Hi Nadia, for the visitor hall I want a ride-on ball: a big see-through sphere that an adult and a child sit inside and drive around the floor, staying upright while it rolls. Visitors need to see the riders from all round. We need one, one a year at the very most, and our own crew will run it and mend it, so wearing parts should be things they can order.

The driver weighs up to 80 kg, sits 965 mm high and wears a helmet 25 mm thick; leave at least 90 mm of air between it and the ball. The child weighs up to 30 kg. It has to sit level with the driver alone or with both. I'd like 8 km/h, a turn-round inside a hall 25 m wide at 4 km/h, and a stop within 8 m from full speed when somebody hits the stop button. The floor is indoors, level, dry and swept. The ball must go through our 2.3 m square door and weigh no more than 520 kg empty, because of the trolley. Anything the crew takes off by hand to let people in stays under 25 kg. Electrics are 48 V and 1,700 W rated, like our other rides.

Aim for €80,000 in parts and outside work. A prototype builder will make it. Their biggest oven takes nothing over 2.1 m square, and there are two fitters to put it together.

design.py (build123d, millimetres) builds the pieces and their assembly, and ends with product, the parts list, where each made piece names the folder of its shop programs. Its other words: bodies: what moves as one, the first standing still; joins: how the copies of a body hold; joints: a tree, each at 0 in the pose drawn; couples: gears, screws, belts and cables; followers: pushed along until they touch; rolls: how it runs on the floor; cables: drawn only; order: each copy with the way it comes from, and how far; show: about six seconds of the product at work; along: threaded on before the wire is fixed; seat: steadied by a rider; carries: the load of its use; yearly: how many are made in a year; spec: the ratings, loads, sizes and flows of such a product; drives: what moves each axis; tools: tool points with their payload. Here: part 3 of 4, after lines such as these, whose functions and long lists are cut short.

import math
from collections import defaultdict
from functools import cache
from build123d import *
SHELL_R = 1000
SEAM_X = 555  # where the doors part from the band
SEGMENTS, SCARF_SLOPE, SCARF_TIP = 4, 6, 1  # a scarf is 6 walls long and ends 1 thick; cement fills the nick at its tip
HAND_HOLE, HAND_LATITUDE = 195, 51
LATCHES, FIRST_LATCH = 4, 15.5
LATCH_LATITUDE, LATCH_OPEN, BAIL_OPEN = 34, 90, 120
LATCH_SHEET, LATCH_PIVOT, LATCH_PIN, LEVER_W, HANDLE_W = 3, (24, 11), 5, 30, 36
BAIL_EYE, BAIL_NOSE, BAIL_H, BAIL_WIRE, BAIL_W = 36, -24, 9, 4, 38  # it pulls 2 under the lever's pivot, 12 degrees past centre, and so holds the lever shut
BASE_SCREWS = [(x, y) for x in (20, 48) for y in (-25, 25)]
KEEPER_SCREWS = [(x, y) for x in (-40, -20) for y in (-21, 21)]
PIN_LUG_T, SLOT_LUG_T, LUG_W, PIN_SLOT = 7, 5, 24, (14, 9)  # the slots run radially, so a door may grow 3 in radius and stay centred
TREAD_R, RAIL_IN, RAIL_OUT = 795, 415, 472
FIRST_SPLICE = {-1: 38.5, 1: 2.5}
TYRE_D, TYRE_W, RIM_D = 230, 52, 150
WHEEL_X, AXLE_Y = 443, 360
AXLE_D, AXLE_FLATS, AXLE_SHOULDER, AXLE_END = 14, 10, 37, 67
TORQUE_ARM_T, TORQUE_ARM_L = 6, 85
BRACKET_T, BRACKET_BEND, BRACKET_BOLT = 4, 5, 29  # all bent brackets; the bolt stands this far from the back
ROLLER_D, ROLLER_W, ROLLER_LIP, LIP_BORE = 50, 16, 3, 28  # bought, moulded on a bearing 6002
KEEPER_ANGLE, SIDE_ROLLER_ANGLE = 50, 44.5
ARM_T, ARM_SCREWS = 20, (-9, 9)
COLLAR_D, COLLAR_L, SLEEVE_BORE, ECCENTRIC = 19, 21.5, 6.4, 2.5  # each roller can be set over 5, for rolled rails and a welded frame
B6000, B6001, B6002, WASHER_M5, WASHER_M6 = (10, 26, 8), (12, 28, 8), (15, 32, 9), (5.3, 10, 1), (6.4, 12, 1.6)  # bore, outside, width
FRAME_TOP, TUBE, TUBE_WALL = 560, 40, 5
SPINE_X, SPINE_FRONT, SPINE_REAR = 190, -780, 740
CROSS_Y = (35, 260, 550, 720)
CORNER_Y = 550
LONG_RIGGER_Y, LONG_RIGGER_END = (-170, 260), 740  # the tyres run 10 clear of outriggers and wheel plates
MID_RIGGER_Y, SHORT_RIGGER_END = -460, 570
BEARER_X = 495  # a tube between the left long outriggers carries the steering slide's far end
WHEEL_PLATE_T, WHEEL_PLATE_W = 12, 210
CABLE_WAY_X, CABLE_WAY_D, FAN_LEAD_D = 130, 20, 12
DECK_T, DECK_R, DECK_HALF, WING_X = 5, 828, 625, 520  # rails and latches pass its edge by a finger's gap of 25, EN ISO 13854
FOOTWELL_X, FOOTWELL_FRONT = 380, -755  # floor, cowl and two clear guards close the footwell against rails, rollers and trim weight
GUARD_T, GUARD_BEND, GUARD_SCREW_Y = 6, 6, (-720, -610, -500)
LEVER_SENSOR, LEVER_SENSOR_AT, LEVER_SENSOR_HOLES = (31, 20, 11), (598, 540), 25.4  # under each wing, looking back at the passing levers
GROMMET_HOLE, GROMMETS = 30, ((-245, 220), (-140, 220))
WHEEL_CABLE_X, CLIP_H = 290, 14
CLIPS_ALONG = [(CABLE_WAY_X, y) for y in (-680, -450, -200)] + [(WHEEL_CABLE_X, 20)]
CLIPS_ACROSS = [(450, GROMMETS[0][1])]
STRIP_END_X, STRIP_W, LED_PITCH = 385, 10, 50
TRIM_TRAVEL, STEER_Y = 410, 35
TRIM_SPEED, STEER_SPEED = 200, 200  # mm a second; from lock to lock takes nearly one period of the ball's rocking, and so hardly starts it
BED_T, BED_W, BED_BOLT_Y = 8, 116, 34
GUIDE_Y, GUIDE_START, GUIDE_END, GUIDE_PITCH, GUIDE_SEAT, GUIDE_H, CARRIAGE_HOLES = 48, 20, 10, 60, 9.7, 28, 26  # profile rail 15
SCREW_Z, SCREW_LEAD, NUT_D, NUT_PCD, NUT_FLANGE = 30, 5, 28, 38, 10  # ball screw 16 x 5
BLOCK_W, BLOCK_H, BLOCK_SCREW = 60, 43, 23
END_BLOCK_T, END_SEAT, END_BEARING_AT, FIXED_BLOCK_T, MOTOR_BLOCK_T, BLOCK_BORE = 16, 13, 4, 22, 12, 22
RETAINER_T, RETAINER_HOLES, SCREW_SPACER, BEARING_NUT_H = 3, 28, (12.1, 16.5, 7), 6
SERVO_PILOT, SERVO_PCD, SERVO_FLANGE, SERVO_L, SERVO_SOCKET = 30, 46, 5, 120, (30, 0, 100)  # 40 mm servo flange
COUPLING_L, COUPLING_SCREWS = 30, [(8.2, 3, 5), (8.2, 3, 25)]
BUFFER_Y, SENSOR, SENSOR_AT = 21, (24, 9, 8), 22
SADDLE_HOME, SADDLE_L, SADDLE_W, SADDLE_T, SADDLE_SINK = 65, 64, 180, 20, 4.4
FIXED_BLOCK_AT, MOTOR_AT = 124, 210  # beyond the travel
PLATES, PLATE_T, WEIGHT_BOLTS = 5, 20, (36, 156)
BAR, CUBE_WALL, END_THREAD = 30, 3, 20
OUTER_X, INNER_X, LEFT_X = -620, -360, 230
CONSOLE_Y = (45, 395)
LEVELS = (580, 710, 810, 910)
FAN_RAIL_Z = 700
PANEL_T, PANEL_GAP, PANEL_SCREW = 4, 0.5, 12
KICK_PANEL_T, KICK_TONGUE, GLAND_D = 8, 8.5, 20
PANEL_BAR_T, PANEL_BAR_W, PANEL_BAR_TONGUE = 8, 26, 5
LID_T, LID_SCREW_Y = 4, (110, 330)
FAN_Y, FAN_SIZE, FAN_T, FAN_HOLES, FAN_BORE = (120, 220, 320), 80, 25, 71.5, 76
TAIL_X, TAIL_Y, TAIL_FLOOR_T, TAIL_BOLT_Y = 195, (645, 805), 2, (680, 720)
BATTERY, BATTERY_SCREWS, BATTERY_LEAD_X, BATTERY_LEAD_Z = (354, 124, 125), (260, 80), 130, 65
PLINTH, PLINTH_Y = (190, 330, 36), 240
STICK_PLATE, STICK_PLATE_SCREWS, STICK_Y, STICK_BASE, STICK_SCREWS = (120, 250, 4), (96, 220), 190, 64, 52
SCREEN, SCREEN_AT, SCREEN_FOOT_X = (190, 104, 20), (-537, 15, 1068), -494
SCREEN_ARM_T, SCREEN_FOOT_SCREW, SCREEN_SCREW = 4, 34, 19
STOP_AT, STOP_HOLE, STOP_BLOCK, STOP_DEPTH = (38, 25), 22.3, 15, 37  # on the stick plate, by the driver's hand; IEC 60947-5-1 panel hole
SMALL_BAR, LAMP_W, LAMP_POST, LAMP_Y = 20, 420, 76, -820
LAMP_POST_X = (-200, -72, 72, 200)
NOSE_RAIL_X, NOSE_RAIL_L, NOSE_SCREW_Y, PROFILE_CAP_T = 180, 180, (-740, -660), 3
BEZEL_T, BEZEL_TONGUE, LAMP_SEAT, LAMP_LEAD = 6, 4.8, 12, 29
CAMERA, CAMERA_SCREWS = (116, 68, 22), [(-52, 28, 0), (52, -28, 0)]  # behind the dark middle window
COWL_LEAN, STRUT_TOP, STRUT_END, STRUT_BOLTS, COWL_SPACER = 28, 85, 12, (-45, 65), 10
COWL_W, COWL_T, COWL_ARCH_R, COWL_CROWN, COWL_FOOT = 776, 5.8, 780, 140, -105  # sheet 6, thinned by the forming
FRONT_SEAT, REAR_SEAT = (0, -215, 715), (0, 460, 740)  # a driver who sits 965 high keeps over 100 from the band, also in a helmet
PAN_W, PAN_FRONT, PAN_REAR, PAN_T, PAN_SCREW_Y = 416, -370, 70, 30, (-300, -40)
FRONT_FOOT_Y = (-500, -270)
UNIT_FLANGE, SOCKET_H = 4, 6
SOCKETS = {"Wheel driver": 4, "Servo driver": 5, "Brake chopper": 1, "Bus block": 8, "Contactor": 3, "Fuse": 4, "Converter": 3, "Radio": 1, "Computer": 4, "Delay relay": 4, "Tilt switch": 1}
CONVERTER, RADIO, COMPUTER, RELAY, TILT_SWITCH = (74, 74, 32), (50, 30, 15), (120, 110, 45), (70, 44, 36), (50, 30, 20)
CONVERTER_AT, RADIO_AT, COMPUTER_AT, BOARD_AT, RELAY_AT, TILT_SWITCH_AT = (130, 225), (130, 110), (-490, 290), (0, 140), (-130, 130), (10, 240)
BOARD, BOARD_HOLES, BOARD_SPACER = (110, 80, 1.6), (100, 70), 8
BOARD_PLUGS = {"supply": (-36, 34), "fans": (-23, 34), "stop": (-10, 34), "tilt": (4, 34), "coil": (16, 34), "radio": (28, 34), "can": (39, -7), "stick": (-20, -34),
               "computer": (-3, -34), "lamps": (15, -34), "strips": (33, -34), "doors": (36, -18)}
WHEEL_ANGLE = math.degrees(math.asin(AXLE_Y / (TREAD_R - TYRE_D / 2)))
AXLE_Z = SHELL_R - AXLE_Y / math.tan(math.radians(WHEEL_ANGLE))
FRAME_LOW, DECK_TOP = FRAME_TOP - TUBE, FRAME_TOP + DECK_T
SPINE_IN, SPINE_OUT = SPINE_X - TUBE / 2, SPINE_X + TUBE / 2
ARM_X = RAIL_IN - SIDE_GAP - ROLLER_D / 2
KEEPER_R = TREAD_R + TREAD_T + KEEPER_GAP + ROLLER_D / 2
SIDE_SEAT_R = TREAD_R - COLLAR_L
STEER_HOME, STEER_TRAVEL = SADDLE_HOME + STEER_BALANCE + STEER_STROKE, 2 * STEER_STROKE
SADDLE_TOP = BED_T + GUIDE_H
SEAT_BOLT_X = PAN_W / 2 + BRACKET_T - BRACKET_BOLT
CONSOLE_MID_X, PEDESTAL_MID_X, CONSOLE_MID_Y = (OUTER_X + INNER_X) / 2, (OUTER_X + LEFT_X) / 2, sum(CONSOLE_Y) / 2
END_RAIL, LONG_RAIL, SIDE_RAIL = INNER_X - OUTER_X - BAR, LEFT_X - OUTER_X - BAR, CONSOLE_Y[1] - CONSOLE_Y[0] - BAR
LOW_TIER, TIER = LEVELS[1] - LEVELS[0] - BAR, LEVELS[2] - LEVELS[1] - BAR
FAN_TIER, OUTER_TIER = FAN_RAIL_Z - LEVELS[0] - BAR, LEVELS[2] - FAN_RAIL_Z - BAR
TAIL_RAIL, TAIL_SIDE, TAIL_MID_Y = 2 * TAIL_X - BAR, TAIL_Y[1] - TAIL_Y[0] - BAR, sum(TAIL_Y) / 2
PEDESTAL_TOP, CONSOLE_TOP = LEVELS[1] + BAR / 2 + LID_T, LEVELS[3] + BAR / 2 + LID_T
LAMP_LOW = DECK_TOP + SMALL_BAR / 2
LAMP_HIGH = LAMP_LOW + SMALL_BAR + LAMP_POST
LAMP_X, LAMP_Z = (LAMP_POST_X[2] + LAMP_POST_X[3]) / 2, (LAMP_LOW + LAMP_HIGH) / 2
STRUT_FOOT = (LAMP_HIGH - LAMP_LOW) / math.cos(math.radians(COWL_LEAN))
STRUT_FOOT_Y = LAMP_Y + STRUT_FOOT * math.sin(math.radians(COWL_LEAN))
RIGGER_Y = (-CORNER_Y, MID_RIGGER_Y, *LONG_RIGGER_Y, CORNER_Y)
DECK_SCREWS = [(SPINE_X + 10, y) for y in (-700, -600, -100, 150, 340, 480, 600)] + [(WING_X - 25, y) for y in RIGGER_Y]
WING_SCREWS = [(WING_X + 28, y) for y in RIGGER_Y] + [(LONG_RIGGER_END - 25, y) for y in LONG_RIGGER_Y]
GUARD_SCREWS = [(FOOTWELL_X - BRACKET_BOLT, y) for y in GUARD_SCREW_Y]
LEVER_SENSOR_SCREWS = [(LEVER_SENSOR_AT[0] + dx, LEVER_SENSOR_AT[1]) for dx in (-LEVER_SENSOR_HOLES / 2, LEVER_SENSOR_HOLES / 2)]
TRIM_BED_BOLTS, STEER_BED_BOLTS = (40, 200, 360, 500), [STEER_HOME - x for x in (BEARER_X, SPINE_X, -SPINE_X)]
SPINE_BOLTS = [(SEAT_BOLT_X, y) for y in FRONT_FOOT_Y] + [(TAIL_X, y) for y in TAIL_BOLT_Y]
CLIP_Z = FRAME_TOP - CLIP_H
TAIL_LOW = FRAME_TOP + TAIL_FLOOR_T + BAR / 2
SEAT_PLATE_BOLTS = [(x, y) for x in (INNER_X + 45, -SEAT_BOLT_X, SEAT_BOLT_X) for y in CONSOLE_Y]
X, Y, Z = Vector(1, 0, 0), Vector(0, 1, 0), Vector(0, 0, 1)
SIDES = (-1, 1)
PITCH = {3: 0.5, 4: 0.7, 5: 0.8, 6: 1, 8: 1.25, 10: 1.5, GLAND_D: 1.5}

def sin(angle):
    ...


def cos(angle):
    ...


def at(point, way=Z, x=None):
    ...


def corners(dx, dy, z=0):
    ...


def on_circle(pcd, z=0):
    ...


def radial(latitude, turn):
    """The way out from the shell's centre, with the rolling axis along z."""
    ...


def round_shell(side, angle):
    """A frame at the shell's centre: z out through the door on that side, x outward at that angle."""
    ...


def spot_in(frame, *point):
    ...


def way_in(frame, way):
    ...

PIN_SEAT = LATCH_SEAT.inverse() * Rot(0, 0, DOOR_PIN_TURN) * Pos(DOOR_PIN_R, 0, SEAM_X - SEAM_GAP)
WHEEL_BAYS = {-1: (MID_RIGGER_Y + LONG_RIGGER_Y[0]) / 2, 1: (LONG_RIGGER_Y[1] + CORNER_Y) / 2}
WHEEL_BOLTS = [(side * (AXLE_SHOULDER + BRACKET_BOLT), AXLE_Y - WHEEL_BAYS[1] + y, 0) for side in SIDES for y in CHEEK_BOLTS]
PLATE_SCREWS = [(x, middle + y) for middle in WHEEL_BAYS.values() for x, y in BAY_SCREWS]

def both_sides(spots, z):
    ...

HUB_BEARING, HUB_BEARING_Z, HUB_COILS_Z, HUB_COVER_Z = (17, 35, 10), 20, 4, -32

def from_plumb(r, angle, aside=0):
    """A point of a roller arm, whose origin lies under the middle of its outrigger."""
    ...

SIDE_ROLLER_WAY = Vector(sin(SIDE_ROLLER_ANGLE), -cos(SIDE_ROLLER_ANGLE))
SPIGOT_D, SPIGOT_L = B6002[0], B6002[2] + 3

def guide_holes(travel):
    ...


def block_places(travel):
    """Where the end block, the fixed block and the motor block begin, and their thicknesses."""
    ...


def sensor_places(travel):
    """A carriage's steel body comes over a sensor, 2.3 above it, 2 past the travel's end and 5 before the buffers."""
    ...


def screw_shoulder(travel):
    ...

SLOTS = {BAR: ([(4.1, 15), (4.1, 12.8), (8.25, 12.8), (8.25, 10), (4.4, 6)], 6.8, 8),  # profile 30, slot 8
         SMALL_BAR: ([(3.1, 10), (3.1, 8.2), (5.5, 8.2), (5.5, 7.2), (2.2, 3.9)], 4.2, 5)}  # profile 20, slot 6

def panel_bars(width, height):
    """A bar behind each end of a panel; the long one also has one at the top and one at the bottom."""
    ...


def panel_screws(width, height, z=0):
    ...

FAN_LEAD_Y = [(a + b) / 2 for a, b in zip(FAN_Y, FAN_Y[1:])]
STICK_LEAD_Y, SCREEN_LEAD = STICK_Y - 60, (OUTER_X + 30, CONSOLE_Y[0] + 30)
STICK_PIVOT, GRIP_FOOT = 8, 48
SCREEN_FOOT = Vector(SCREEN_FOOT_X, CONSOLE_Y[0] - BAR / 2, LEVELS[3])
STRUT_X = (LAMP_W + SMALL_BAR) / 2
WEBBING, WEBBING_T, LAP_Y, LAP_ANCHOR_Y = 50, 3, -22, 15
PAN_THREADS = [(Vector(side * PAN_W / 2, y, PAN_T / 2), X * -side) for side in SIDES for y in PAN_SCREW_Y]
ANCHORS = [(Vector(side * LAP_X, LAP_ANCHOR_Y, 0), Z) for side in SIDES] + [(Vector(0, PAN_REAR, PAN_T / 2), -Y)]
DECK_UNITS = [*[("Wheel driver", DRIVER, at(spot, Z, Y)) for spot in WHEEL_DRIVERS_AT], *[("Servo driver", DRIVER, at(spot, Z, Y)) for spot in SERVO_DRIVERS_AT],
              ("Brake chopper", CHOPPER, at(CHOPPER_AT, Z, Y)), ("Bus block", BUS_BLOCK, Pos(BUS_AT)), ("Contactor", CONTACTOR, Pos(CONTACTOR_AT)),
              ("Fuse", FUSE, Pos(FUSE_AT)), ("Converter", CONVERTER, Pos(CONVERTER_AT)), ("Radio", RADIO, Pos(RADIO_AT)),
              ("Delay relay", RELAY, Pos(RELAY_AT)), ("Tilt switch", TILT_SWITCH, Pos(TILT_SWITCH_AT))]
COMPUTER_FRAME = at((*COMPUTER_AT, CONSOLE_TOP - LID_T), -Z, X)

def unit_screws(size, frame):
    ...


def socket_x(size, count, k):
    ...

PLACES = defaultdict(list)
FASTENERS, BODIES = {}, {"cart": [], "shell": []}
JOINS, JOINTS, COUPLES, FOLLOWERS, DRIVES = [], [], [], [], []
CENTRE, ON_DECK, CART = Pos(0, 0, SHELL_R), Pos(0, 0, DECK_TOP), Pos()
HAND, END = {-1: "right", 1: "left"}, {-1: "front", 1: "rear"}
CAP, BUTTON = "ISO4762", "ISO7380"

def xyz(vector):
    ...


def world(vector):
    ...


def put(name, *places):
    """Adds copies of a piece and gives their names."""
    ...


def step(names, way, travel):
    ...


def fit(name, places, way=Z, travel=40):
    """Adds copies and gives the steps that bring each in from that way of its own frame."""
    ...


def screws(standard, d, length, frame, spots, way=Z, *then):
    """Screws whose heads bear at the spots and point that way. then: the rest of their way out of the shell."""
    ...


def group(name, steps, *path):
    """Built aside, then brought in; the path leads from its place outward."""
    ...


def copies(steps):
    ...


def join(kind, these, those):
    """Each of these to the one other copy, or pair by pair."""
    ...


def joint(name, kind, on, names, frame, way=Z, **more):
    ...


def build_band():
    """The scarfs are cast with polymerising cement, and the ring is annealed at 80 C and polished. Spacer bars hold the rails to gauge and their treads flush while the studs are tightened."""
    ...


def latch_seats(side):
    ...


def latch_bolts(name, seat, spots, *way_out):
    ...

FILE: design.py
def build_door(side):
    """Keepers and pins go on the band, and the latches are bolted to the door in place. The crew works them through the hand holes, with the ball chocked on stands."""
    name, keepers, pads, latches, opened = f"{HAND[side]} door", [], [], [], {}
    door = fit("Door", [CENTRE * round_shell(side, FIRST_LATCH + (360 / LATCHES if side < 0 else 0))], Z, 500)
    joint(name, "slide", "shell", [], CENTRE * Pos(side * SEAM_X, 0, 0), X * side, range=[0, 300], comes_out=True, after=opened)
    hole = Vector(sin(HAND_LATITUDE - LATCH_LATITUDE), 0, -cos(HAND_LATITUDE - LATCH_LATITUDE))
    for k, seat in enumerate(latch_seats(side)):
        pin = fit("Keeper pad", [seat]) + fit("Door pin", [seat * PIN_SEAT]) + fit("Lock nut M5", [seat * PIN_SEAT * at(-Z * PIN_LUG_T, -Z, Y)])
        keeper, lever, bail = fit("Latch keeper", [seat]), put("Latch lever", seat), put("Latch bail", seat)
        way_out = [way_in(seat, move) for move in (-X * 6, Z * 32, (210, 0, 70), hole * 300)]
        keepers += group(f"{name} pin {k + 1}", pin, way_in(seat, Z) * 40) + keeper + latch_bolts("Keeper", seat, KEEPER_SCREWS, way_out[2], X * side * 500)
        pads += fit("Latch pad", [seat], way_in(PIN_SEAT, Z))
        latches += [{"put": put("Latch base", seat) + lever + bail, "path": [world(move) for move in way_out]}] + latch_bolts("Latch", seat, BASE_SCREWS, *way_out[2:])
        latch, loop = f"{HAND[side]} latch {k + 1}", f"{HAND[side]} bail {k + 1}"
        joint(latch, "hinge", name, lever, seat * Pos(LATCH_PIVOT[0], 0, LATCH_PIVOT[1]), -Y, range=[0, LATCH_OPEN], holds_by=bail + copies(keeper))
        joint(loop, "hinge", latch, bail, seat * Pos(BAIL_EYE, 0, BAIL_H), Y, range=[0, BAIL_OPEN])
        FOLLOWERS.append({"joint": loop, "between": bail + copies(keeper), "pushed": True})
        opened.update({latch: LATCH_OPEN, loop: BAIL_OPEN})
    BODIES["shell"] += copies(keepers)
    BODIES[name] += [copy for copy in copies(door + pads + latches) if not copy.startswith(("Latch lever", "Latch bail"))]
    return keepers + pads + door + latches


def build_frame():
    """Spines, outriggers and wheel plates are drilled after welding, with the deck and the wings as the template."""
    steps, spines = [], {}
    for side in SIDES:
        steps += fit(f"{HAND[side].title()} spine", [Pos(side * SPINE_X, 0, FRAME_TOP)], Z, 60)
        spines[side] = steps[-1]["put"]
        if side < 0:
            cross = fit("Cross tube", [Pos(0, y, FRAME_TOP) for y in CROSS_Y], Z, 60)
            steps += cross
        join("weld", copies(cross), spines[side])
    for side in SIDES:
        riggers = []
        for y, kind in zip(RIGGER_Y, ("Corner", "Short", "Long", "Long", "Corner")):
            riggers += fit(f"{kind} outrigger", [at((0, y, FRAME_TOP), Z, X * side)], Z, 60)
        plates = fit("Wheel plate", [at((side * WHEEL_X, WHEEL_BAYS[end], FRAME_TOP - WHEEL_PLATE_T * (side > 0)), Z * side, X * side) for end in SIDES], Z * side)
        join("weld", copies(riggers), spines[side])
        join("weld", copies(riggers)[1:3], copies(plates)[:1])
        join("weld", copies(riggers)[3:], copies(plates)[1:])
        steps += riggers + plates
        if side > 0:
            steps += fit("Steer bearer", [Pos(BEARER_X, 0, FRAME_TOP)], Z, 60)
            join("weld", copies(riggers)[2:4], steps[-1]["put"])
        plugs = fit("Tube plug", [at((side * SPINE_X, y, FRAME_TOP - TUBE / 2), Y * end, Z) for y, end in zip((SPINE_FRONT, SPINE_REAR), SIDES)])
        plugs += fit("Tube plug", [at((side * (LONG_RIGGER_END if y in LONG_RIGGER_Y else SHORT_RIGGER_END), y, FRAME_TOP - TUBE / 2), X * side, Z) for y in RIGGER_Y])
        sleeves = fit("Crush sleeve", [Pos(side * x, y, FRAME_LOW) for x, y in SPINE_BOLTS], -Z, 50)
        join("press", copies(plugs), spines[side] * 2 + copies(riggers))
        join("glue", copies(sleeves), spines[side])
        steps += plugs + sleeves + fit("Lead grommet", [at((side * CABLE_WAY_X, CROSS_Y[0] + end * (TUBE / 2 - TUBE_WALL), FRAME_TOP - TUBE / 2), Y * end) for end in SIDES])
    steps += fit("Lead grommet", [at((BEARER_X + side * (TUBE / 2 - TUBE_WALL), GROMMETS[0][1], FRAME_TOP - TUBE / 2), X * side) for side in SIDES])
    top = Pos(0, 0, FRAME_TOP)
    steps += fit("Deck", [top]) + fit("Right wing", [top]) + fit("Left wing", [top])
    steps += screws(BUTTON, 5, 10, CART, both_sides(DECK_SCREWS + WING_SCREWS, DECK_TOP)) + screws(CAP, 6, 16, CART, both_sides(PLATE_SCREWS, DECK_TOP))
    steps += fit("Deck grommet", [top * Pos(spot) for spot in GROMMETS])
    clips = fit("Cable clip", [at(spot, -Z, X) for spot in both_sides(CLIPS_ALONG, FRAME_TOP)] + [at(spot, -Z, Y) for spot in both_sides(CLIPS_ACROSS, FRAME_TOP)], Z, 60)
    join("glue", copies(clips), ["Deck-1"])
    strips = fit("LED strip", [at((0, 0, FRAME_TOP + DECK_T / 2 - STRIP_W / 2), Z, X * side) for side in SIDES])
    join("glue", copies(strips), ["Right wing-1", "Left wing-1"])
    sensors = fit("Lever sensor", [Pos(spot) for spot in both_sides([LEVER_SENSOR_AT], FRAME_TOP - LEVER_SENSOR[2])], -Z, 60)
    return steps + clips + strips + sensors + screws(CAP, 3, 16, CART, both_sides(LEVER_SENSOR_SCREWS, FRAME_TOP - LEVER_SENSOR[2]), -Z)


def build_wheel(side, end):
    name = f"{END[end]} {HAND[side]} wheel"
    middle = Vector(side * WHEEL_X, end * AXLE_Y, AXLE_Z)
    hub = at(middle, X * side, Y * side)
    fixed = [copy for part in ("stator", "axle", "brake", "encoder") for copy in put(f"Hub {part}", hub)]
    turning = [copy for part in ("Hub magnets", "Tyre", "Hub shell", "Hub cover") for copy in put(part, hub)]
    turning += put("Hub bearing", *[hub * at(Z * way * HUB_BEARING_Z, Z * way) for way in SIDES])
    steps = step(fixed + turning, Z, TYRE_D)
    for hand in SIDES:
        face = at(middle + X * hand * AXLE_SHOULDER, X * hand, Y * hand)
        outside = BRACKET_T + TORQUE_ARM_T
        fork = fit(f"{HAND[hand].title()} cheek", [face]) + fit("Torque arm", [face * Pos(0, 0, BRACKET_T)])
        fork += screws(BUTTON, 6, 20, face, [Y * TORQUE_ARM_L], -Z) + fit("Lock nut M6", [face * Pos(0, TORQUE_ARM_L, outside)])
        steps += group(f"{HAND[hand]} cheek of {name}", fork, X * hand * 50) + fit("Axle nut", [face * Pos(0, 0, outside)])
    joint(name, "hinge", "cart", turning, Pos(middle), X)
    rail = int((180 + end * WHEEL_ANGLE - FIRST_SPLICE[side]) // (360 / SEGMENTS)) + 1 + SEGMENTS * (side > 0)
    COUPLES.append({"follows": name, "drive": "shell", "ratio": TREAD_R / (TYRE_D / 2), "between": [turning[1], f"Rail segment-{rail}"], "friction": True})  # it runs inside the ring
    DRIVES.append({"joint": name, "by": [fixed[0], turning[0]], "rated": 12, "peak": 16, "speed": 1100, "brake": True})  # the peak is what the driver's 12 A in the phases give
    plate = Pos(side * WHEEL_X, WHEEL_BAYS[end], FRAME_TOP - WHEEL_PLATE_T - BRACKET_T)
    return group(name, steps, -Z * 200) + screws(CAP, 8, 14, plate, WHEEL_BOLTS, -Z)


TRIM_BED, STEER_BED = at((0, SPINE_FRONT, FRAME_TOP), -Z, Y), at((STEER_HOME, STEER_Y, FRAME_LOW), -Z, -X)


def build_slide(name, bed, travel, home, speed):
    def on_axis(x):
        return bed * at((x, 0, SCREW_Z), X, Y)

    def block_screws(k):
        x, thick = block_places(travel)[k]
        return screws(BUTTON, 5, 50, bed, [(x + thick / 2, side * BLOCK_SCREW, BED_T + BLOCK_H) for side in SIDES])

    def bearing(size, x, way):
        inner, outer = put(f"Bearing {size} inner ring", on_axis(x)), put(f"Bearing {size} outer ring", on_axis(x))
        turning.extend(inner)
        return step(inner + outer, way, 40)

    def buffers(seat, x, way):
        steps = fit("Buffer", [on_axis(x) * at((side * BUFFER_Y, 0, 0), way) for side in SIDES])
        join("glue", copies(steps), copies(seat)[:1])
        return steps

    along, turning = way_in(bed, X), []
    shoulder, fixed_face, under = screw_shoulder(travel), screw_shoulder(travel) + 2 * B6001[2], SADDLE_TOP + SADDLE_T
    steps, carriages = fit(f"{name} bed", [bed]), []
    for side in SIDES:
        steps += fit(f"{name} guide", [bed * Pos(GUIDE_START, side * GUIDE_Y, BED_T)])
        steps += screws(CAP, 4, 16, bed, [(x, side * GUIDE_Y, BED_T + GUIDE_SEAT) for x in guide_holes(travel)])
        carriages += fit(f"{name} carriage", [bed * Pos(home, side * GUIDE_Y, BED_T)], -X, home + SADDLE_L)
    saddle = fit("Saddle", [on_axis(home - SADDLE_L / 2)], Y)
    saddle += screws(CAP, 4, 20, bed, [(home + x, side * GUIDE_Y + y, z) for side in SIDES for x, y, z in corners(CARRIAGE_HOLES, CARRIAGE_HOLES, under - SADDLE_SINK)])
    screw, nut = put(f"{name} screw", on_axis(shoulder)), put(f"{name} ball nut", on_axis(home + SADDLE_L / 2))
    nut_screws = screws(CAP, 5, 20, on_axis(home + SADDLE_L / 2), on_circle(NUT_PCD, NUT_FLANGE))
    steps += carriages + saddle + step(screw + nut, along, travel + MOTOR_AT) + nut_screws

    end, clip = fit("End block", [on_axis(0)]), fit("Shaft circlip", [on_axis(END_BEARING_AT) * Rot(180, 0, 0)])
    end += buffers(end, END_BLOCK_T, Z)
    join("snap", copies(clip), screw)
    steps += bearing(6000, END_BEARING_AT, -along) + clip + group(f"{name.lower()} end block", end, -along * 40) + block_screws(0)
    fixed = fit("Fixed block", [on_axis(travel + FIXED_BLOCK_AT)]) + bearing(6001, shoulder, along) + bearing(6001, shoulder + B6001[2], along)
    fixed += buffers(fixed, travel + FIXED_BLOCK_AT, -Z)
    fixed += fit("Bearing retainer", [on_axis(fixed_face)]) + screws(CAP, 4, 12, on_axis(fixed_face), corners(RETAINER_HOLES, RETAINER_HOLES, RETAINER_T))
    steps += group(f"{name.lower()} fixed block", fixed, along * 110) + block_screws(1)
    shaft_end = fit("Screw spacer", [on_axis(fixed_face)], Z, 70)
    for k in range(2):  # the second nut locks the first
        shaft_end += fit("Bearing nut", [on_axis(fixed_face + SCREW_SPACER[2] + BEARING_NUT_H * k)], Z, 70)
    coupling = fit("Coupling", [on_axis(travel + MOTOR_AT - MOTOR_BLOCK_T - COUPLING_L)], Z, 50)
    flange = on_axis(travel + MOTOR_AT)
    servo, shaft = put("Servo", flange), put("Servo shaft", flange)
    clamps = screws(CAP, 3, 10, PLACES["Coupling"][-1], COUPLING_SCREWS, Y)
    steps += shaft_end + coupling + fit("Motor block", [flange * Pos(0, 0, -MOTOR_BLOCK_T)]) + block_screws(2)
    steps += step(servo + shaft, along, 40) + screws(CAP, 4, 16, flange, on_circle(SERVO_PCD, SERVO_FLANGE)) + clamps
    join("clamp", screw + shaft, copies(coupling))
    for x in sensor_places(travel):
        sensor = bed * at((x, BED_W / 2, BED_T / 2), Y, -X)
        steps += fit("Limit sensor", [sensor]) + screws(CAP, 3, 12, sensor, [Z * SENSOR[2]])

    middle = spot_in(bed, home, 0, under)
    weight = [one for k in range(1, PLATES + 1) for one in fit(f"{name} plate {k}", [Pos(middle - Z * PLATE_T * k)], -Z)]
    weight += screws(CAP, 8, 120, bed * Pos(home, 0, 0), corners(*WEIGHT_BOLTS, SADDLE_TOP), -Z)
    slide, spindle = f"{name.lower()} weight", f"{name.lower()} screw"
    joint(slide, "slide", "cart", nut + copies(carriages + saddle + nut_screws + weight), on_axis(home), range=[SADDLE_HOME - home, SADDLE_HOME - home + travel])
    joint(spindle, "hinge", "cart", screw + shaft + turning + copies(clip + shaft_end + coupling + clamps), on_axis(shoulder))
    COUPLES.append({"follows": spindle, "drive": slide, "ratio": -360 / SCREW_LEAD, "between": screw + nut, "unit": True})
    DRIVES.append({"joint": slide, "by": servo + shaft, "rated": 360, "peak": 1080, "speed": speed, "brake": True})  # 0.32 N m on a lead of 5, at 90%
    return group(f"{name.lower()} slide", steps + weight, -Z * 300)


def unit(name, size, frame):
    return fit(name, [frame], Z, 70) + screws(BUTTON, 4, 8, frame, unit_screws(size, Pos(0, 0, UNIT_FLANGE)))


def build_electrics():
    steps = [one for name, size, frame in DECK_UNITS for one in unit(name, size, ON_DECK * frame)]
    board = ON_DECK * Pos(BOARD_AT)
    steps += fit("Board spacer", [board * Pos(spot) for spot in corners(*BOARD_HOLES)], Z, 70) + fit("Control board", [board * Pos(0, 0, BOARD_SPACER)], Z, 70)
    return steps + screws(CAP, 3, 14, board, corners(*BOARD_HOLES, BOARD_SPACER + BOARD[2]))


def cube(spot, a, b, c):
    """Its three screwed faces look along a, b and c; it comes in from the side away from c."""
    frame = at(spot, c, a if a.cross(b).dot(c) > 0 else b)
    return step(put("Cube", frame), -c, 40)


def cube_screw(spot, way, standard=BUTTON, length=20):
    return screws(standard, 8, length, CART, [Vector(spot) + way * (BAR / 2 - CUBE_WALL)], -way)


def slot_nuts(spots, out, along):
    """Pushed in from the bar's end. The spots lie on the bar's axis."""
    return fit("Slot nut", [at(Vector(spot) + out * BAR / 2, out, along) for spot in spots], X, LONG_RAIL)


def tier(xs, ys, z, up, x_rail, y_rail, top_nuts=(), low_nuts=(), front_nuts=()):
    """Four bars between four cubes, with nuts in the bars' slots."""
    steps = fit(x_rail, [at((xs[0] + BAR / 2, ys[0], z), X, Z)], X) + slot_nuts([(x, ys[0], z) for x in front_nuts], -Y, X)
    for x, inward in zip(xs, (X, -X)):
        steps += cube((x, ys[0], z), inward, Y, up) + cube_screw((x, ys[0], z), inward)
        steps += fit(y_rail, [at((x, ys[0] + BAR / 2, z), Y, Z)], X) + cube_screw((x, ys[0], z), Y)
        steps += slot_nuts([(x, y, z) for y in top_nuts], Z, Y) + slot_nuts([(x, y, z) for y in low_nuts], -Z, Y)
        steps += cube((x, ys[1], z), inward, -Y, up) + cube_screw((x, ys[1], z), -Y)
    steps += fit(x_rail, [at((xs[0] + BAR / 2, ys[1], z), X, Z)], X)
    return steps + cube_screw((xs[0], ys[1], z), X) + cube_screw((xs[1], ys[1], z), -X)


def panel_frame(middle, out):
    return at(Vector(middle) + out * SLOTS[BAR][0][0][0], out, Z.cross(out))


def fit_panel(name, width, height, middle, out):
    frame = panel_frame(middle, out)
    bars = [frame * bar * Pos(0, 0, -PANEL_BAR_T) for bar in panel_bars(width, height)]
    steps = [{"put": put(f"{'Short' if height < FAN_TIER else 'Long'} panel bar", bar), "path": [world(way_in(bar, -X) * 10), world(out * 40)]} for bar in bars]
    return steps + fit(name, [frame]) + screws(BUTTON, 4, 10, frame, panel_screws(width, height, PANEL_T))


def build_console_frame():
    low, pedestal, middle, top = LEVELS
    xs = (OUTER_X, INNER_X)
    steps = group("floor tier", tier((OUTER_X, LEFT_X), CONSOLE_Y, low, Z, "Floor rail", "Side rail"), Z * 100)
    steps += fit("Tall post", [Pos(OUTER_X, y, low + BAR / 2) for y in CONSOLE_Y]) + fit("Pedestal post", [Pos(LEFT_X, y, low + BAR / 2) for y in CONSOLE_Y])
    steps += screws(BUTTON, 8, 50, CART, [(x, y, FRAME_TOP) for x in (OUTER_X, LEFT_X) for y in CONSOLE_Y], -Z)
    steps += fit("Rear panel", [at((PEDESTAL_MID_X, CONSOLE_Y[1] - KICK_PANEL_T / 2, TIER_Z[0]), Y, -X)], Y, 230)
    steps += fit("Side rail", [at((OUTER_X, CONSOLE_Y[0] + BAR / 2, FAN_RAIL_Z), Y, Z)], X, 120)
    bridge = fit("Side rail", [at((LEFT_X, CONSOLE_Y[0] + BAR / 2, pedestal), Y, Z)])
    for y, inward in zip(CONSOLE_Y, (Y, -Y)):
        steps += screws(BUTTON, 8, 45, CART, [Vector(OUTER_X, y, FAN_RAIL_Z) - inward * BAR / 2], -inward)
        bridge += cube((LEFT_X, y, pedestal), -X, inward, -Z) + cube_screw((LEFT_X, y, pedestal), inward)
        bridge += fit("Pedestal rail", [at((OUTER_X + BAR / 2, y, pedestal), X, Z)], X) + cube_screw((LEFT_X, y, pedestal), -X)
        bridge += slot_nuts([(x, y, pedestal) for x, row in SEAT_PLATE_BOLTS if row == y], Z, -X)
        bridge += fit("Short post", [Pos(INNER_X, y, pedestal + BAR / 2)]) + screws(BUTTON, 8, 45, CART, [(INNER_X, y, pedestal - BAR / 2)], -Z)
    steps += group("pedestal tier", bridge, Z * 150) + screws(BUTTON, 8, 45, CART, [(OUTER_X - BAR / 2, y, pedestal) for y in CONSOLE_Y], -X)
    steps += group("middle tier", tier(xs, CONSOLE_Y, middle, Z, "End rail", "Side rail"), Z * 60)
    steps += fit("Tie post", [Pos(x, y, middle + BAR / 2) for x in xs for y in CONSOLE_Y])
    steps += group("top tier", tier(xs, CONSOLE_Y, top, -Z, "End rail", "Side rail", LID_SCREW_Y, (), [SCREEN_FOOT_X + side * SCREEN_FOOT_SCREW for side in SIDES]), Z * 60)
    for y in CONSOLE_Y:
        steps += cube_screw((LEFT_X, y, pedestal), -Z) + cube_screw((OUTER_X, y, top), -Z, CAP, 120) + cube_screw((INNER_X, y, top), -Z, CAP, 120)
    return steps


TIER_Z = [(a + b) / 2 for a, b in zip(LEVELS, LEVELS[1:])]
FAN_PANEL = (OUTER_X, CONSOLE_MID_Y, (LEVELS[0] + FAN_RAIL_Z) / 2), -X
STOP = Pos(CONSOLE_MID_X, PLINTH_Y, CONSOLE_TOP + PLINTH[2] + STICK_PLATE[2]) * Pos(STOP_AT)
STICK = Pos(CONSOLE_MID_X, STICK_Y, CONSOLE_TOP + PLINTH[2])


def build_console():
    steps = fit_panel("Fan panel", SIDE_RAIL, FAN_TIER, *FAN_PANEL)
    steps += fit("Fan grommet", [panel_frame(*FAN_PANEL) * Pos(CONSOLE_MID_Y - y, 0, 0) for y in FAN_LEAD_Y])
    for y in FAN_Y:
        fan = panel_frame(*FAN_PANEL) * Pos(CONSOLE_MID_Y - y, 0, PANEL_T)
        steps += step(put("Fan frame", fan) + put("Fan rotor", fan), -X, 40) + screws(BUTTON, 4, 30, fan, corners(FAN_HOLES, FAN_HOLES, FAN_T))
    steps += fit_panel("Outer panel", SIDE_RAIL, OUTER_TIER, (OUTER_X, CONSOLE_MID_Y, (FAN_RAIL_Z + LEVELS[2]) / 2), -X)
    steps += fit_panel("Side panel", SIDE_RAIL, TIER, (OUTER_X, CONSOLE_MID_Y, TIER_Z[2]), -X) + fit_panel("Side panel", SIDE_RAIL, TIER, (INNER_X, CONSOLE_MID_Y, TIER_Z[1]), X)
    steps += fit_panel("Front panel", LONG_RAIL, LOW_TIER, (PEDESTAL_MID_X, CONSOLE_Y[0], TIER_Z[0]), -Y)
    steps += fit_panel("Side panel", SIDE_RAIL, TIER, (INNER_X, CONSOLE_MID_Y, TIER_Z[2]), X) + fit_panel("Vent panel", SIDE_RAIL, LOW_TIER, (LEFT_X, CONSOLE_MID_Y, TIER_Z[0]), X)
    for y, end in zip(CONSOLE_Y, SIDES):
        for z in TIER_Z[1:]:
            steps += fit_panel("End panel", END_RAIL, TIER, (CONSOLE_MID_X, y, z), Y * end)
    steps += fit("Cable gland", [at((BATTERY_LEAD_X, CONSOLE_Y[1] + KICK_PANEL_T / 2, TIER_Z[0]), Y)])

    steps += fit("Seat plate", [Pos(0, 0, PEDESTAL_TOP - LID_T)], X, 650)
    steps += screws(BUTTON, 8, 12, CART, [(x, y, PEDESTAL_TOP) for x, y in SEAT_PLATE_BOLTS if abs(x) > SEAT_BOLT_X])
    plate = Pos(CONSOLE_MID_X, PLINTH_Y, CONSOLE_TOP + PLINTH[2])
    lever = put("Joystick stem", STICK) + put("Joystick grip", STICK)
    stick = fit("Stick plate", [plate]) + step(put("Joystick base", STICK) + lever[:1], -Z, 80) + screws(BUTTON, 4, 12, STICK, corners(STICK_SCREWS, STICK_SCREWS, STICK_PLATE[2]))
    joint("joystick", "ball", "cart", lever, STICK * Pos(0, 0, STICK_PIVOT), range=[-15, 15], holds_by="hand")  # let go, its own spring centres it
    head = put("Stop head", STOP)
    stick += step(put("Stop button", STOP) + head, Z, 60) + fit("Stop nut", [STOP * at(-Z * STICK_PLATE[2], -Z)], Z, 50)
    joint("stop button", "slide", "cart", head, STOP, -Z, range=[0, 5])
    lid = fit("Console lid", [Pos(0, 0, CONSOLE_TOP - LID_T)]) + unit("Computer", COMPUTER, COMPUTER_FRAME)
    lid += fit("Lid grommet", [Pos(x, y, CONSOLE_TOP - LID_T) for x, y in ((CONSOLE_MID_X, STICK_LEAD_Y), SCREEN_LEAD)], Z, 60)
    lid += fit("Plinth", [plate * Pos(0, 0, -PLINTH[2])])
    lid += group("joystick", stick + step(lever[1:], Z, 40), Z * 60) + screws(BUTTON, 4, 45, plate, corners(*STICK_PLATE_SCREWS, STICK_PLATE[2]))
    steps += group("console lid", lid, Z * 100) + screws(BUTTON, 8, 12, CART, [(x, y, CONSOLE_TOP) for x in (OUTER_X, INNER_X) for y in LID_SCREW_Y])
    back = at(SCREEN_AT, Y, -X)
    screen = step(put("Screen", back) + put("Screen glass", back), Z, 40) + fit("Screen arm", [Pos(SCREEN_FOOT)], -Y)
    screen += screws(BUTTON, 4, 10, back, [(side * SCREEN_SCREW, 0, -SCREEN_ARM_T) for side in SIDES], -Z)
    return steps + group("screen", screen, -Y * 100) + screws(BUTTON, 8, 12, Pos(SCREEN_FOOT), [(side * SCREEN_FOOT_SCREW, -SCREEN_ARM_T, 0) for side in SIDES], -Y)


def seat_brackets(end, seat):
    steps = []
    for side in SIDES:
        web = Pos(seat) * at((side * (PAN_W / 2 + BRACKET_T), 0, PAN_T / 2), -X * side, Y * side)
        steps += fit(f"{END[end].title()} {HAND[side]} seat bracket", [web], -Y, 100)
    return steps


def build_cart():
    steps = build_frame() + build_slide("Trim", TRIM_BED, TRIM_TRAVEL, SADDLE_HOME, TRIM_SPEED)
    steps += screws(BUTTON, 6, 12, TRIM_BED, [(x, side * BED_BOLT_Y, -DECK_T) for x in TRIM_BED_BOLTS for side in SIDES], -Z)
    steps += build_electrics() + build_console_frame() + build_slide("Steer", STEER_BED, STEER_TRAVEL, STEER_HOME, STEER_SPEED)
    bolts = [spot_in(STEER_BED, x, side * BED_BOLT_Y, -TUBE - DECK_T) for x in STEER_BED_BOLTS for side in SIDES]
    steps += fit("Washer M6", [Pos(bolt) for bolt in bolts]) + screws(CAP, 6, 55, Pos(0, 0, WASHER_M6[2]), bolts)
    steps += [one for end in SIDES for side in SIDES for one in build_wheel(side, end)] + build_console()
    feet = both_sides([(SEAT_BOLT_X, y) for y in FRONT_FOOT_Y], DECK_TOP + BRACKET_T)
    steps += seat_brackets(-1, FRONT_SEAT) + screws(CAP, 8, 60, CART, feet) + fit("Lock nut M8", [at((x, y, FRAME_LOW), -Z) for x, y, _ in feet])
    steps += seat_brackets(1, REAR_SEAT) + screws(BUTTON, 8, 16, CART, both_sides([(SEAT_BOLT_X, y) for y in CONSOLE_Y], PEDESTAL_TOP + BRACKET_T))
    return group("cart", steps, Z * 480, Y * 36, X * 2 * SHELL_R)  # in through the side at the height of the centre, then down onto the rails


def build_roller_arm(side, end):
    name = f"{END[end]} {HAND[side]}"
    middle, out = at((side * ARM_X, end * CORNER_Y, FRAME_LOW), X * end, Y * end), Z * side * end
    steps = fit("Roller arm", [middle * Pos(0, 0, -ARM_T / 2)])
    for kind, seat in (("keeper", at(from_plumb(KEEPER_R, KEEPER_ANGLE) + out * ARM_T / 2, out, radial(0, KEEPER_ANGLE))),
                       ("side", at(from_plumb(SIDE_SEAT_R, SIDE_ROLLER_ANGLE), SIDE_ROLLER_WAY, radial(0, SIDE_ROLLER_ANGLE)))):
        collar = middle * seat * Pos(0, 0, COLLAR_L)
        tread = put("Guide roller", collar * Pos(0, 0, -ROLLER_LIP))
        inner, outer = put("Bearing 6002 inner ring", collar), put("Bearing 6002 outer ring", collar)
        sleeve, washer = fit("Eccentric sleeve", [middle * seat]), collar * Pos(ECCENTRIC, 0, SPIGOT_L)
        clip = fit("Sleeve circlip", [collar * Pos(0, 0, B6002[2])])
        join("snap", copies(clip), copies(sleeve))
        steps += sleeve + step(tread + inner + outer, way_in(collar, Z), 40) + clip
        steps += fit("Washer M6", [washer]) + screws(CAP, 6, 50, washer, [Z * WASHER_M6[2]])
        joint(f"{name} {kind} roller", "hinge", "cart", tread + outer, collar)
    steps = group(f"{name} roller arm", steps, X * -side * 110, (0, -end * 580, -190), X * side * 1200)
    return steps + screws(CAP, 6, 60, ON_DECK, [(side * ARM_X, end * CORNER_Y + dy, 0) for dy in ARM_SCREWS])


def build_tail():
    xs, high = (-TAIL_X, TAIL_X), TAIL_LOW + BAR + TIER
    middle, floor = (TAIL_LOW + high) / 2, Pos(0, TAIL_MID_Y, FRAME_TOP)
    steps = tier(xs, TAIL_Y, TAIL_LOW, Z, "Tail rail", "Tail side rail", low_nuts=TAIL_BOLT_Y)
    steps += fit("Short post", [Pos(x, y, TAIL_LOW + BAR / 2) for x in xs for y in TAIL_Y]) + [one for x in xs for one in cube_screw((x, TAIL_Y[0], TAIL_LOW), Z)]
    steps += fit("Tail floor", [Pos(0, 0, FRAME_TOP)], -Z) + screws(BUTTON, 8, 50, CART, [(x, TAIL_Y[1], FRAME_TOP) for x in xs], -Z)
    steps += group("tail top", tier(xs, TAIL_Y, high, -Z, "Tail rail", "Tail side rail"), Z * 60) + [one for x in xs for y in TAIL_Y for one in cube_screw((x, y, high), -Z)]
    steps += fit_panel("Tail panel", TAIL_RAIL, TIER, (0, TAIL_Y[1], middle), Y)
    for side in SIDES:
        steps += fit_panel("Tail side panel", TAIL_SIDE, TIER, (side * TAIL_X, TAIL_MID_Y, middle), X * side)
    steps += fit("Battery", [floor * Pos(0, 0, TAIL_FLOOR_T)], Z, 140) + screws(BUTTON, 6, 12, floor, corners(*BATTERY_SCREWS), -Z)
    return group("tail", steps, Z * 330, -Y * 400, X * 1200) + screws(BUTTON, 8, 50, CART, both_sides([(TAIL_X, y) for y in TAIL_BOLT_Y], FRAME_LOW), -Z, (0, -520, -130), X * 1200)

def build_nose():
    half = SMALL_BAR / 2
    face = at((0, LAMP_Y, LAMP_Z), -Y, X)
    lean = at((0, LAMP_Y, LAMP_HIGH), (0, -cos(COWL_LEAN), -sin(COWL_LEAN)), X)
    steps = fit("Lamp bottom bar", [at((-LAMP_W / 2, LAMP_Y, LAMP_LOW), X, Z)])
    steps += fit("Lamp post", [Pos(x, LAMP_Y, LAMP_LOW + half) for x in LAMP_POST_X[1:3]]) + fit("Lamp end post", [Pos(x, LAMP_Y, LAMP_LOW + half) for x in LAMP_POST_X[::3]], Z, 100)
    steps += screws(BUTTON, 5, 35, CART, [(x, LAMP_Y, LAMP_LOW - half) for x in LAMP_POST_X], -Z)
    bezels = fit("Lamp bezel", [face * Pos(side * LAMP_X, 0, 0) for side in SIDES], Y, 110)
    lamps = fit("Ring lamp", [face * Pos(side * LAMP_X, 0, LAMP_SEAT) for side in SIDES])
    join("glue", copies(lamps), copies(bezels))
    steps += bezels + lamps + fit("Camera bezel", [face], Y, 110) + fit("Camera", [face * Pos(0, 0, -BEZEL_T / 2)], -Z) + screws(CAP, 3, 12, face * Pos(0, 0, BEZEL_T / 2), CAMERA_SCREWS)
    steps += fit("Lamp top bar", [at((SMALL_BAR - LAMP_W / 2, LAMP_Y, LAMP_HIGH), X, Z)], X) + screws(BUTTON, 5, 35, CART, [(x, LAMP_Y, LAMP_HIGH + half) for x in LAMP_POST_X[1:3]])
    for side in SIDES:
        foot = at((side * NOSE_RAIL_X, STRUT_FOOT_Y, LAMP_LOW), X * side)
        steps += fit("Nose rail", [at((side * NOSE_RAIL_X, LAMP_Y + half, LAMP_LOW), Y, Z)]) + screws(BUTTON, 5, 35, CART, [(side * NOSE_RAIL_X, LAMP_Y - half, LAMP_LOW)], -Y)
        steps += fit("Strut spacer", [foot * Pos(0, 0, half)]) + fit("Cowl strut", [lean * at((side * STRUT_X, -STRUT_FOOT - STRUT_END, 0), Y, X)], X * side)
        steps += screws(BUTTON, 5, 55, lean, [X * side * (STRUT_X + half)], X * side) + screws(CAP, 5, 70, foot, [Z * (STRUT_X + half - NOSE_RAIL_X)])
        steps += fit("Lock nut M5", [foot * at(-Z * half, -Z)])
    bolts = [lean * at(spot, -Z) for spot in both_sides([(STRUT_X, v) for v in STRUT_BOLTS], -half)]
    steps += screws(BUTTON, 5, 45, lean, both_sides([(STRUT_X, v) for v in STRUT_BOLTS], half)) + fit("Cowl spacer", bolts)
    seat = COWL_SPACER + WASHER_M5[2]  # rubber washers take up the formed sheet's thickness and its growth with heat
    steps += fit("Rubber washer", [bolt * Pos(0, 0, COWL_SPACER) for bolt in bolts]) + fit("Cowl", [lean * Pos(0, 0, -half - seat)], -Z, 200)
    steps += fit("Washer M5", [bolt * Pos(0, 0, seat + COWL_T) for bolt in bolts]) + fit("Lock nut M5", [bolt * Pos(0, 0, seat + COWL_T + WASHER_M5[2]) for bolt in bolts])
    for rail in PLACES["Nose rail"]:  # their sawn ends lie by the child's feet
        steps += fit("Profile cap", [rail * Pos(0, 0, NOSE_RAIL_L)]) + screws(BUTTON, 5, 10, rail, [Z * (NOSE_RAIL_L + PROFILE_CAP_T)])
    return group("nose", steps, Z * 250, Y * 400, X * 1400) + screws(BUTTON, 5, 30, CART, both_sides([(NOSE_RAIL_X, y) for y in NOSE_SCREW_Y], DECK_TOP + SMALL_BAR), Z, (0, 40, 150), Z * 250, X * 1200)


def build_seat(end, seat, *first_moves):
    name, frame = END[end].title(), Pos(seat)
    steps = step([copy for part in ("seat pan", "seat cushion", "backrest", "seat back") for copy in put(f"{name} {part}", frame)], Z, 100)
    steps += [{"put": put(f"{name} harness", frame), "in_place": "threaded"}]
    for spot, way in ANCHORS:
        steps += screws(BUTTON, 8, 20, frame, [spot - way * WEBBING_T], -way)
    steps = group(f"{END[end]} seat", steps, *first_moves, X * 1300)
    return steps + [one for spot, way in PAN_THREADS for one in screws(BUTTON, 8, 20, frame, [spot - way * BRACKET_T], -way, -way * 45, Z * 420, -way * 600)]


def build_foot_guard(side):
    guard = put(f"{HAND[side].title()} foot guard", at((side * FOOTWELL_X, 0, DECK_TOP), -X * side, Y * side))
    way_out, feet = (Z * 300, Y * 300, X * side * 1200), [(side * x, y, DECK_TOP + GUARD_T) for x, y in GUARD_SCREWS]
    steps = [{"put": names, "path": [world(move) for move in way_out]} for names in (guard, put("Washer M5", *map(Pos, feet)))]
    return steps + screws(BUTTON, 5, 12, Pos(0, 0, WASHER_M5[2]), feet, Z, *way_out)


ORDER = build_band() + build_cart() + [one for end in SIDES for side in SIDES for one in build_roller_arm(side, end)] + build_tail() + build_nose()
ORDER += build_seat(1, REAR_SEAT, Z * 20, (0, -550, 20)) + build_seat(-1, FRONT_SEAT, Z * 60) + build_foot_guard(-1) + build_foot_guard(1) + build_door(-1) + build_door(1)


# ---------------------------------------------------------------- cables


def cable(d, *points, finish="black rubber"):
    """Straight runs between the points, with each corner rounded."""
    points = [Vector(point) for point in points]
    through = []
    for k, (a, b) in enumerate(zip(points, points[1:])):
        way = (b - a).normalized()
        back = min(4 * d + 4, (b - a).length / 2 - 0.5)
        through += [["cart", world(a + way * back * (k > 0)), world(way)], ["cart", world(b - way * back * (k < len(points) - 2)), world(way)]]
    return {"d": d, "finish": finish, "through": through}


def socket(name, k, copy=0):
    size = COMPUTER if name == "Computer" else next(size for unit_name, size, _ in DECK_UNITS if unit_name == name)
    return spot_in(PLACES[name][copy], socket_x(size, SOCKETS[name], k), 0, size[2] + SOCKET_H)


def plug(name):
    return Vector(*BOARD_AT, DECK_TOP + BOARD_SPACER + BOARD[2]) + BOARD_PLUGS[name]


def level(point, z):
    return Vector(Vector(point).X, Vector(point).Y, z)


def arch(a, b, z):
    return a, level(a, z), level(b, z), b


def down(start, z, grommet, place, below):
    """From a socket to one of the nine places in a deck grommet, and through it."""
    return arch(start, level(Vector(GROMMETS[grommet]) + (radial(0, 45 * place) * 8 if place else (0, 0, 0)), below), z)


def wheel_cable(side, end, copy):
    axle = Vector(side * (WHEEL_X - AXLE_END + 4), end * AXLE_Y, AXLE_Z)
    way = [*down(socket("Wheel driver", 3, copy), 660 + 8 * copy, side > 0, 4 - 2 * end, FRAME_LOW - 30)]
    if end > 0:
        way += [(side * WHEEL_CABLE_X, way[-1].Y + 40, AXLE_Z - 45 if side < 0 else FRAME_LOW - 50)]
    else:
        way += [(WHEEL_CABLE_X, way[-1].Y, FRAME_LOW - 30)] * (side > 0)
        way += [(side * WHEEL_CABLE_X, y, z) for y, z in ((130, CLIP_Z), (-80, CLIP_Z), (-140, FRAME_LOW - 25))]
    return cable(7, *way, (side * WHEEL_CABLE_X, axle.Y, axle.Z), axle)


def forward(start, z, place, side, dx, dz, y):
    """Under the deck, through the cross tube and on toward the nose as far as y."""
    lane = Vector(side * CABLE_WAY_X + dx, 0, FRAME_TOP - TUBE / 2 + dz)
    way = down(start, z, 1, place, lane.Z)
    return *way, lane + Y * (way[-1].Y if side > 0 else 150), lane + Y * y


def lay_cables():
    power, bus = "orange rubber", "purple rubber"
    outlet = Vector(BATTERY_LEAD_X, TAIL_MID_Y - BATTERY[1] / 2 - 2, FRAME_TOP + TAIL_FLOOR_T + BATTERY_LEAD_Z)
    fuse = socket("Fuse", 3)
    cables = [cable(10, outlet, outlet - Y * 80, (BATTERY_LEAD_X, CONSOLE_Y[1] + 70, TIER_Z[0]), (BATTERY_LEAD_X, CONSOLE_Y[1] - 40, TIER_Z[0]), level(fuse, TIER_Z[0]), fuse, finish=power),
              cable(10, *arch(socket("Fuse", 0), socket("Contactor", 2), 675), finish=power), cable(10, *arch(socket("Contactor", 0), socket("Bus block", 7), 675), finish=power),
              cable(5, *arch(socket("Fuse", 2), socket("Converter", 2), 635), finish=power), cable(6, *arch(socket("Bus block", 6), socket("Brake chopper", 0), 708), finish=power),
              cable(6, *arch(socket("Fuse", 1), socket("Delay relay", 3), 665), finish=power), cable(4, *arch(socket("Bus block", 5), socket("Delay relay", 2), 658), finish=power)]
    drivers = [("Servo driver", 0), ("Wheel driver", 2), ("Wheel driver", 0), ("Wheel driver", 1), ("Wheel driver", 3), ("Servo driver", 1)]
    last = plug("can")
    for k, (name, copy) in enumerate(drivers):
        feed = socket("Delay relay", copy) if name == "Servo driver" else socket("Bus block", k)
        cables += [cable(6, *arch(feed, socket(name, 0, copy), 645 + 7 * (k % 2)), finish=power), cable(4, *arch(last, socket(name, 1, copy), 634), finish=bus)]
        last = socket(name, 2, copy)
    cables += [wheel_cable(side, end, copy) for copy, (side, end) in enumerate((side, end) for side in SIDES for end in SIDES)]

    trim, steer = (spot_in(PLACES["Servo"][k], *SERVO_SOCKET) for k in range(2))
    cables += [cable(6, *forward(socket("Servo driver", 3, 0), 692, 8, 1, -4, -3, trim.Y), trim + X * 45, trim),
               cable(6, *down(socket("Servo driver", 3, 1), 692, 0, 4, steer.Z), (steer.X, GROMMETS[0][1], steer.Z), steer)]
    sensors = [spot_in(place, SENSOR[0] / 3, 2, SENSOR[2]) for place in PLACES["Limit sensor"]]
    for k in range(2):
        cables += [cable(3, *forward(socket("Servo driver", 4, 0), 698 + 3 * k, 1 + 6 * k, 1, -5 + 3 * k, 3 + 2 * k, sensors[k].Y), sensors[k] + X * 25, sensors[k]),
                   cable(3, *down(socket("Servo driver", 4, 1), 698 + 3 * k, 0, 7 - 2 * k, sensors[2 + k].Z), sensors[2 + k] + Y * 70, sensors[2 + k]),
                   cable(3, *arch(plug("doors"), socket("Servo driver", 4, k), 674 + 4 * k))]

    gap_y = (SPINE_FRONT + LAMP_Y + SMALL_BAR / 2) / 2
    for side in SIDES:
        lamp = Vector(side * LAMP_X, LAMP_Y - LAMP_SEAT, LAMP_Z - LAMP_LEAD)
        edge = Vector(side * math.sqrt((DECK_R + 1) ** 2 - GROMMETS[0][1] ** 2), GROMMETS[0][1], FRAME_TOP + DECK_T / 2 - STRIP_W / 2)
        under = [(SPINE_OUT + 30, edge.Y, FRAME_LOW - 12)] * (side > 0)
        cables += [cable(3, *forward(plug("lamps"), 622 + 2 * side, 4 + side, side, 4, 4, gap_y), (lamp.X, gap_y, lamp.Z), lamp),
                   cable(3, *down(plug("strips"), 614 + 2 * side, 0, 2 - side, FRAME_LOW - 12), *under, (side * 350, edge.Y, CLIP_Z), level(edge - X * side * 40, CLIP_Z), level(edge, CLIP_Z - 8), edge)]
        eye = Vector(side * LEVER_SENSOR_AT[0], LEVER_SENSOR_AT[1] - LEVER_SENSOR[1] / 2, FRAME_TOP - LEVER_SENSOR[2] / 2)
        cables.append(cable(4, *down(plug("doors"), 629, side > 0, 0, FRAME_LOW - 17), *[level(spot, FRAME_LOW - 17) for spot in under], (side * 350, edge.Y, CLIP_Z - 5),
                            (eye.X - side * 70, edge.Y, CLIP_Z - 5), (eye.X, edge.Y, FRAME_LOW - 12), (eye.X, edge.Y + 100, FRAME_LOW - 12), eye - Y * 100, eye))
    camera = spot_in(PLACES["Camera"][0], -CAMERA[0] / 2, -15, 5 - CAMERA[2])
    cables.append(cable(4, *forward(socket("Computer", 3), 716, 4, -1, -2, 2, gap_y), (-110, camera.Y, camera.Z), camera))

    stop, stick = spot_in(STOP, 0, -STOP_BLOCK / 2, 12 - STOP_DEPTH), spot_in(STICK, 0, -STICK_BASE / 2, -16)
    screen = Vector(SCREEN_LEAD[0], SCREEN_AT[1] + SCREEN[2] / 2, SCREEN_AT[2] - SCREEN[1] / 2)
    cables += [cable(5, *arch(socket("Converter", 0), plug("supply"), 640)), cable(4, *arch(socket("Converter", 1), socket("Computer", 1), 712)),
               cable(4, *arch(plug("coil"), socket("Contactor", 1), 650)), cable(3, *arch(plug("radio"), socket("Radio", 0), 615)),
               cable(4, *arch(plug("computer"), socket("Computer", 2), 706), finish=bus), cable(4, *arch(plug("tilt"), socket("Tilt switch", 0), 625)),
               cable(4, *arch(plug("stop"), (stick.X + 5, STICK_LEAD_Y, stop.Z), 718), (stop.X, STICK_LEAD_Y + 12, stop.Z), stop),
               cable(4, *arch(plug("stick"), (stick.X, STICK_LEAD_Y, stick.Z), 712), stick),
               cable(4, *arch(socket("Computer", 0), level(SCREEN_LEAD, CONSOLE_TOP + 25), 820), screen - Z * 30, screen)]
    for y, hole in zip(FAN_Y, FAN_LEAD_Y[:1] + FAN_LEAD_Y):
        lead = spot_in(panel_frame(*FAN_PANEL), CONSOLE_MID_Y - hole, 0, PANEL_T + FAN_T - 5)
        cables.append(cable(3, *arch(plug("fans"), (-515, hole, lead.Z), 686), lead, (lead.X, y + math.copysign(FAN_SIZE / 2, hole - y), lead.Z)))
    return cables


# ---------------------------------------------------------------- list of pieces

ALUMINIUM, EXTRUDED, SHEET, STEEL = "aluminium 6061-T6", "aluminium 6063-T6", "aluminium 5052-H32", "mild steel S235"
BRIGHT, BLACK, DARK, CREAM = "aluminium", "black paint", "#23201e plastic", "#e6dcc3 plastic"


def made(material, finish, *names):
    return {name: {"folder": name.lower().replace(" ", "_"), "material": material, "finish": finish} for name in names}


def bought(what, *parts):
    """Each part of the unit: name, material, finish, grams, and its threads."""
    return {name: {"bought": what, "material": material, "finish": finish, "grams": grams, **({"threads": sum(more, [])} if more else {})} for name, material, finish, grams, *more in parts}


def threads(d, depth, spots, way, pitch=None, male=False):
    return [{"male": male, "d": d, "pitch": pitch or PITCH[d], "from": xyz(spot), "to": xyz(Vector(spot) + way * depth)} for spot in spots]


PIECES = {
    **made("acrylic", "clear", "Band segment", "Door"),
    **made(EXTRUDED, BRIGHT, "Rail segment", "Floor rail", "Pedestal rail", "Side rail", "End rail", "Tall post", "Pedestal post", "Short post", "Tie post", "Tail rail", "Tail side rail",
           "Lamp top bar", "Lamp bottom bar", "Lamp post", "Lamp end post", "Nose rail", "Cowl strut"),
    **made(ALUMINIUM, BLACK, "Right spine", "Left spine", "Cross tube", "Long outrigger", "Short outrigger", "Corner outrigger", "Wheel plate", "Steer bearer"),
    **made(ALUMINIUM, BRIGHT, "Splice plate", "Deck", "Right wing", "Left wing", "Roller arm", "Trim bed", "Steer bed", "End block", "Fixed block", "Motor block", "Saddle",
           "Short panel bar", "Long panel bar", "Seat plate", "Console lid", "Tail floor"),
    **made(ALUMINIUM, "#23201e paint", "Fan panel", "End panel", "Side panel", "Outer panel", "Front panel", "Vent panel", "Tail panel", "Tail side panel"),
    **made(ALUMINIUM, "#b3261c paint", "Stick plate"),
    **made(SHEET, BLACK, *[f"{end} {hand} seat bracket" for end in ("Front", "Rear") for hand in HAND.values()]),
    **made(STEEL, BLACK, "Right cheek", "Left cheek"),
    **made(STEEL, "zinc steel", *[f"{slide} plate {k + 1}" for slide in ("Trim", "Steer") for k in range(PLATES)]),
    **made("stainless steel 304", "stainless steel", "Torque arm", "Bearing retainer", "Crush sleeve"),
    **made("stainless steel 303", "stainless steel", "Stud cap", "Eccentric sleeve", "Screw spacer", "Door pin"),
    **made("acetal (POM)", "black plastic", "Stud bush"),
    **made("ABS", DARK, "Rear panel"),
    **made("PC", "#2b2d36 plastic", "Cowl"),
    **made("PET", "clear", "Right foot guard", "Left foot guard"),
    **made("PA12", "dark grey plastic", "Latch pad", "Keeper pad", "Latch backer", "Keeper backer"),
    **made("PA12", "light grey plastic", "Plinth", "Lamp bezel", "Camera bezel"),
    **made("FR4", "green plastic", "Control board"),
    **FASTENERS,
    **{name: {"bought": what} for name, what in (("Axle nut", "ISO10511 M14x1.5"), ("Bearing nut", "ISO4035 M12x1"), ("Lock nut M8", "ISO7040 M8"), ("Lock nut M5", "ISO7040 M5"),
                                                 ("Lock nut M6", "ISO7040 M6"), ("Lock nut M4", "ISO10511 M4"), ("Washer M5", "ISO7089 M5"), ("Washer M6", "ISO7089 M6"))},
    **{f"Bearing {size} {which} ring": {"bought": f"BEARING {size}"} for size in (6000, 6001) for which in ("inner", "outer")},
    **bought("acetal guide roller 50 x 16, moulded on a sealed ball bearing 6002, bore 15", ("Guide roller", "acetal (POM)", "black plastic", 28),
             ("Bearing 6002 inner ring", "bearing steel 100Cr6", "steel", 10), ("Bearing 6002 outer ring", "bearing steel 100Cr6", "steel", 20)),
    **bought("retaining ring DIN 471 for a 15 mm shaft (circlip)", ("Sleeve circlip", "spring steel", "blackened steel", 0.7)),
    **bought("retaining ring DIN 471 for a 10 mm shaft (circlip)", ("Shaft circlip", "spring steel", "blackened steel", 0.4)),
    **bought(f"aluminium round spacer M3 x {BOARD_SPACER}, plain", ("Board spacer", ALUMINIUM, BRIGHT, 0.4)),
    **bought(f"aluminium round spacer M5 x {COWL_SPACER}, plain", ("Cowl spacer", ALUMINIUM, BRIGHT, 1.5)),
    **bought(f"aluminium round spacer M5 x {SMALL_BAR}, plain", ("Strut spacer", ALUMINIUM, BRIGHT, 3)),
    **bought("self-adhesive cellular EPDM strip 63 x 4, ASTM D1056 2A1 (25 kPa at 25%), punched", ("Rail pad", "rubber EPDM", "black rubber", 60)),
    **bought("EPDM washer M14, 28 x 4, 60 Shore A", ("Stud washer", "rubber EPDM", "black rubber", 2)),
    **bought("over-centre toggle latch with adjustable M4 bail and lock nuts, 120 mm lever, 8 mm draw, stainless, 2 kN", ("Latch base", "stainless steel 304", "stainless steel", 80),
             ("Latch lever", "stainless steel 304", "stainless steel", 150), ("Latch bail", "stainless spring steel 301", "stainless steel", 26)),
    **bought("hooked keeper for a toggle latch, stainless", ("Latch keeper", "stainless steel 304", "stainless steel", 58)),
    **bought("self-adhesive RGB LED strip 12 V 8 W, 20 lamps a metre, with data input", ("LED strip", "silicone", "#35e04a plastic", 60)),
    **bought("rubber grommet for a 30 mm hole in 5 mm plate", ("Deck grommet", "rubber", "black rubber", 5)),
    **bought("rubber grommet for a 20 mm hole in 5 mm plate", ("Lead grommet", "rubber", "black rubber", 2)),
    **bought("rubber grommet for a 20 mm hole in 4 mm plate", ("Lid grommet", "rubber", "black rubber", 2)),
    **bought("rubber grommet for a 12 mm hole in 4 mm plate", ("Fan grommet", "rubber", "black rubber", 1)),
    **bought("cable gland M20 x 1.5, cable 7 to 13 mm, nylon, IP68", ("Cable gland", "PA6", "black plastic", 13, threads(GLAND_D, 8, [(0, 0, 0)], -Z, male=True))),
    **bought("push-in end cap for square tube 40 x 5", ("Tube plug", "LDPE", "black plastic", 8)),
    **bought("screw-on end cap for profile 20", ("Profile cap", "PA6", "black plastic", 1)),
    **bought("EPDM washer M5, 10 x 1", ("Rubber washer", "rubber EPDM", "black rubber", 0.1)),
    **bought("self-adhesive cable ring 22 mm", ("Cable clip", "PA6", "black plastic", 3)),
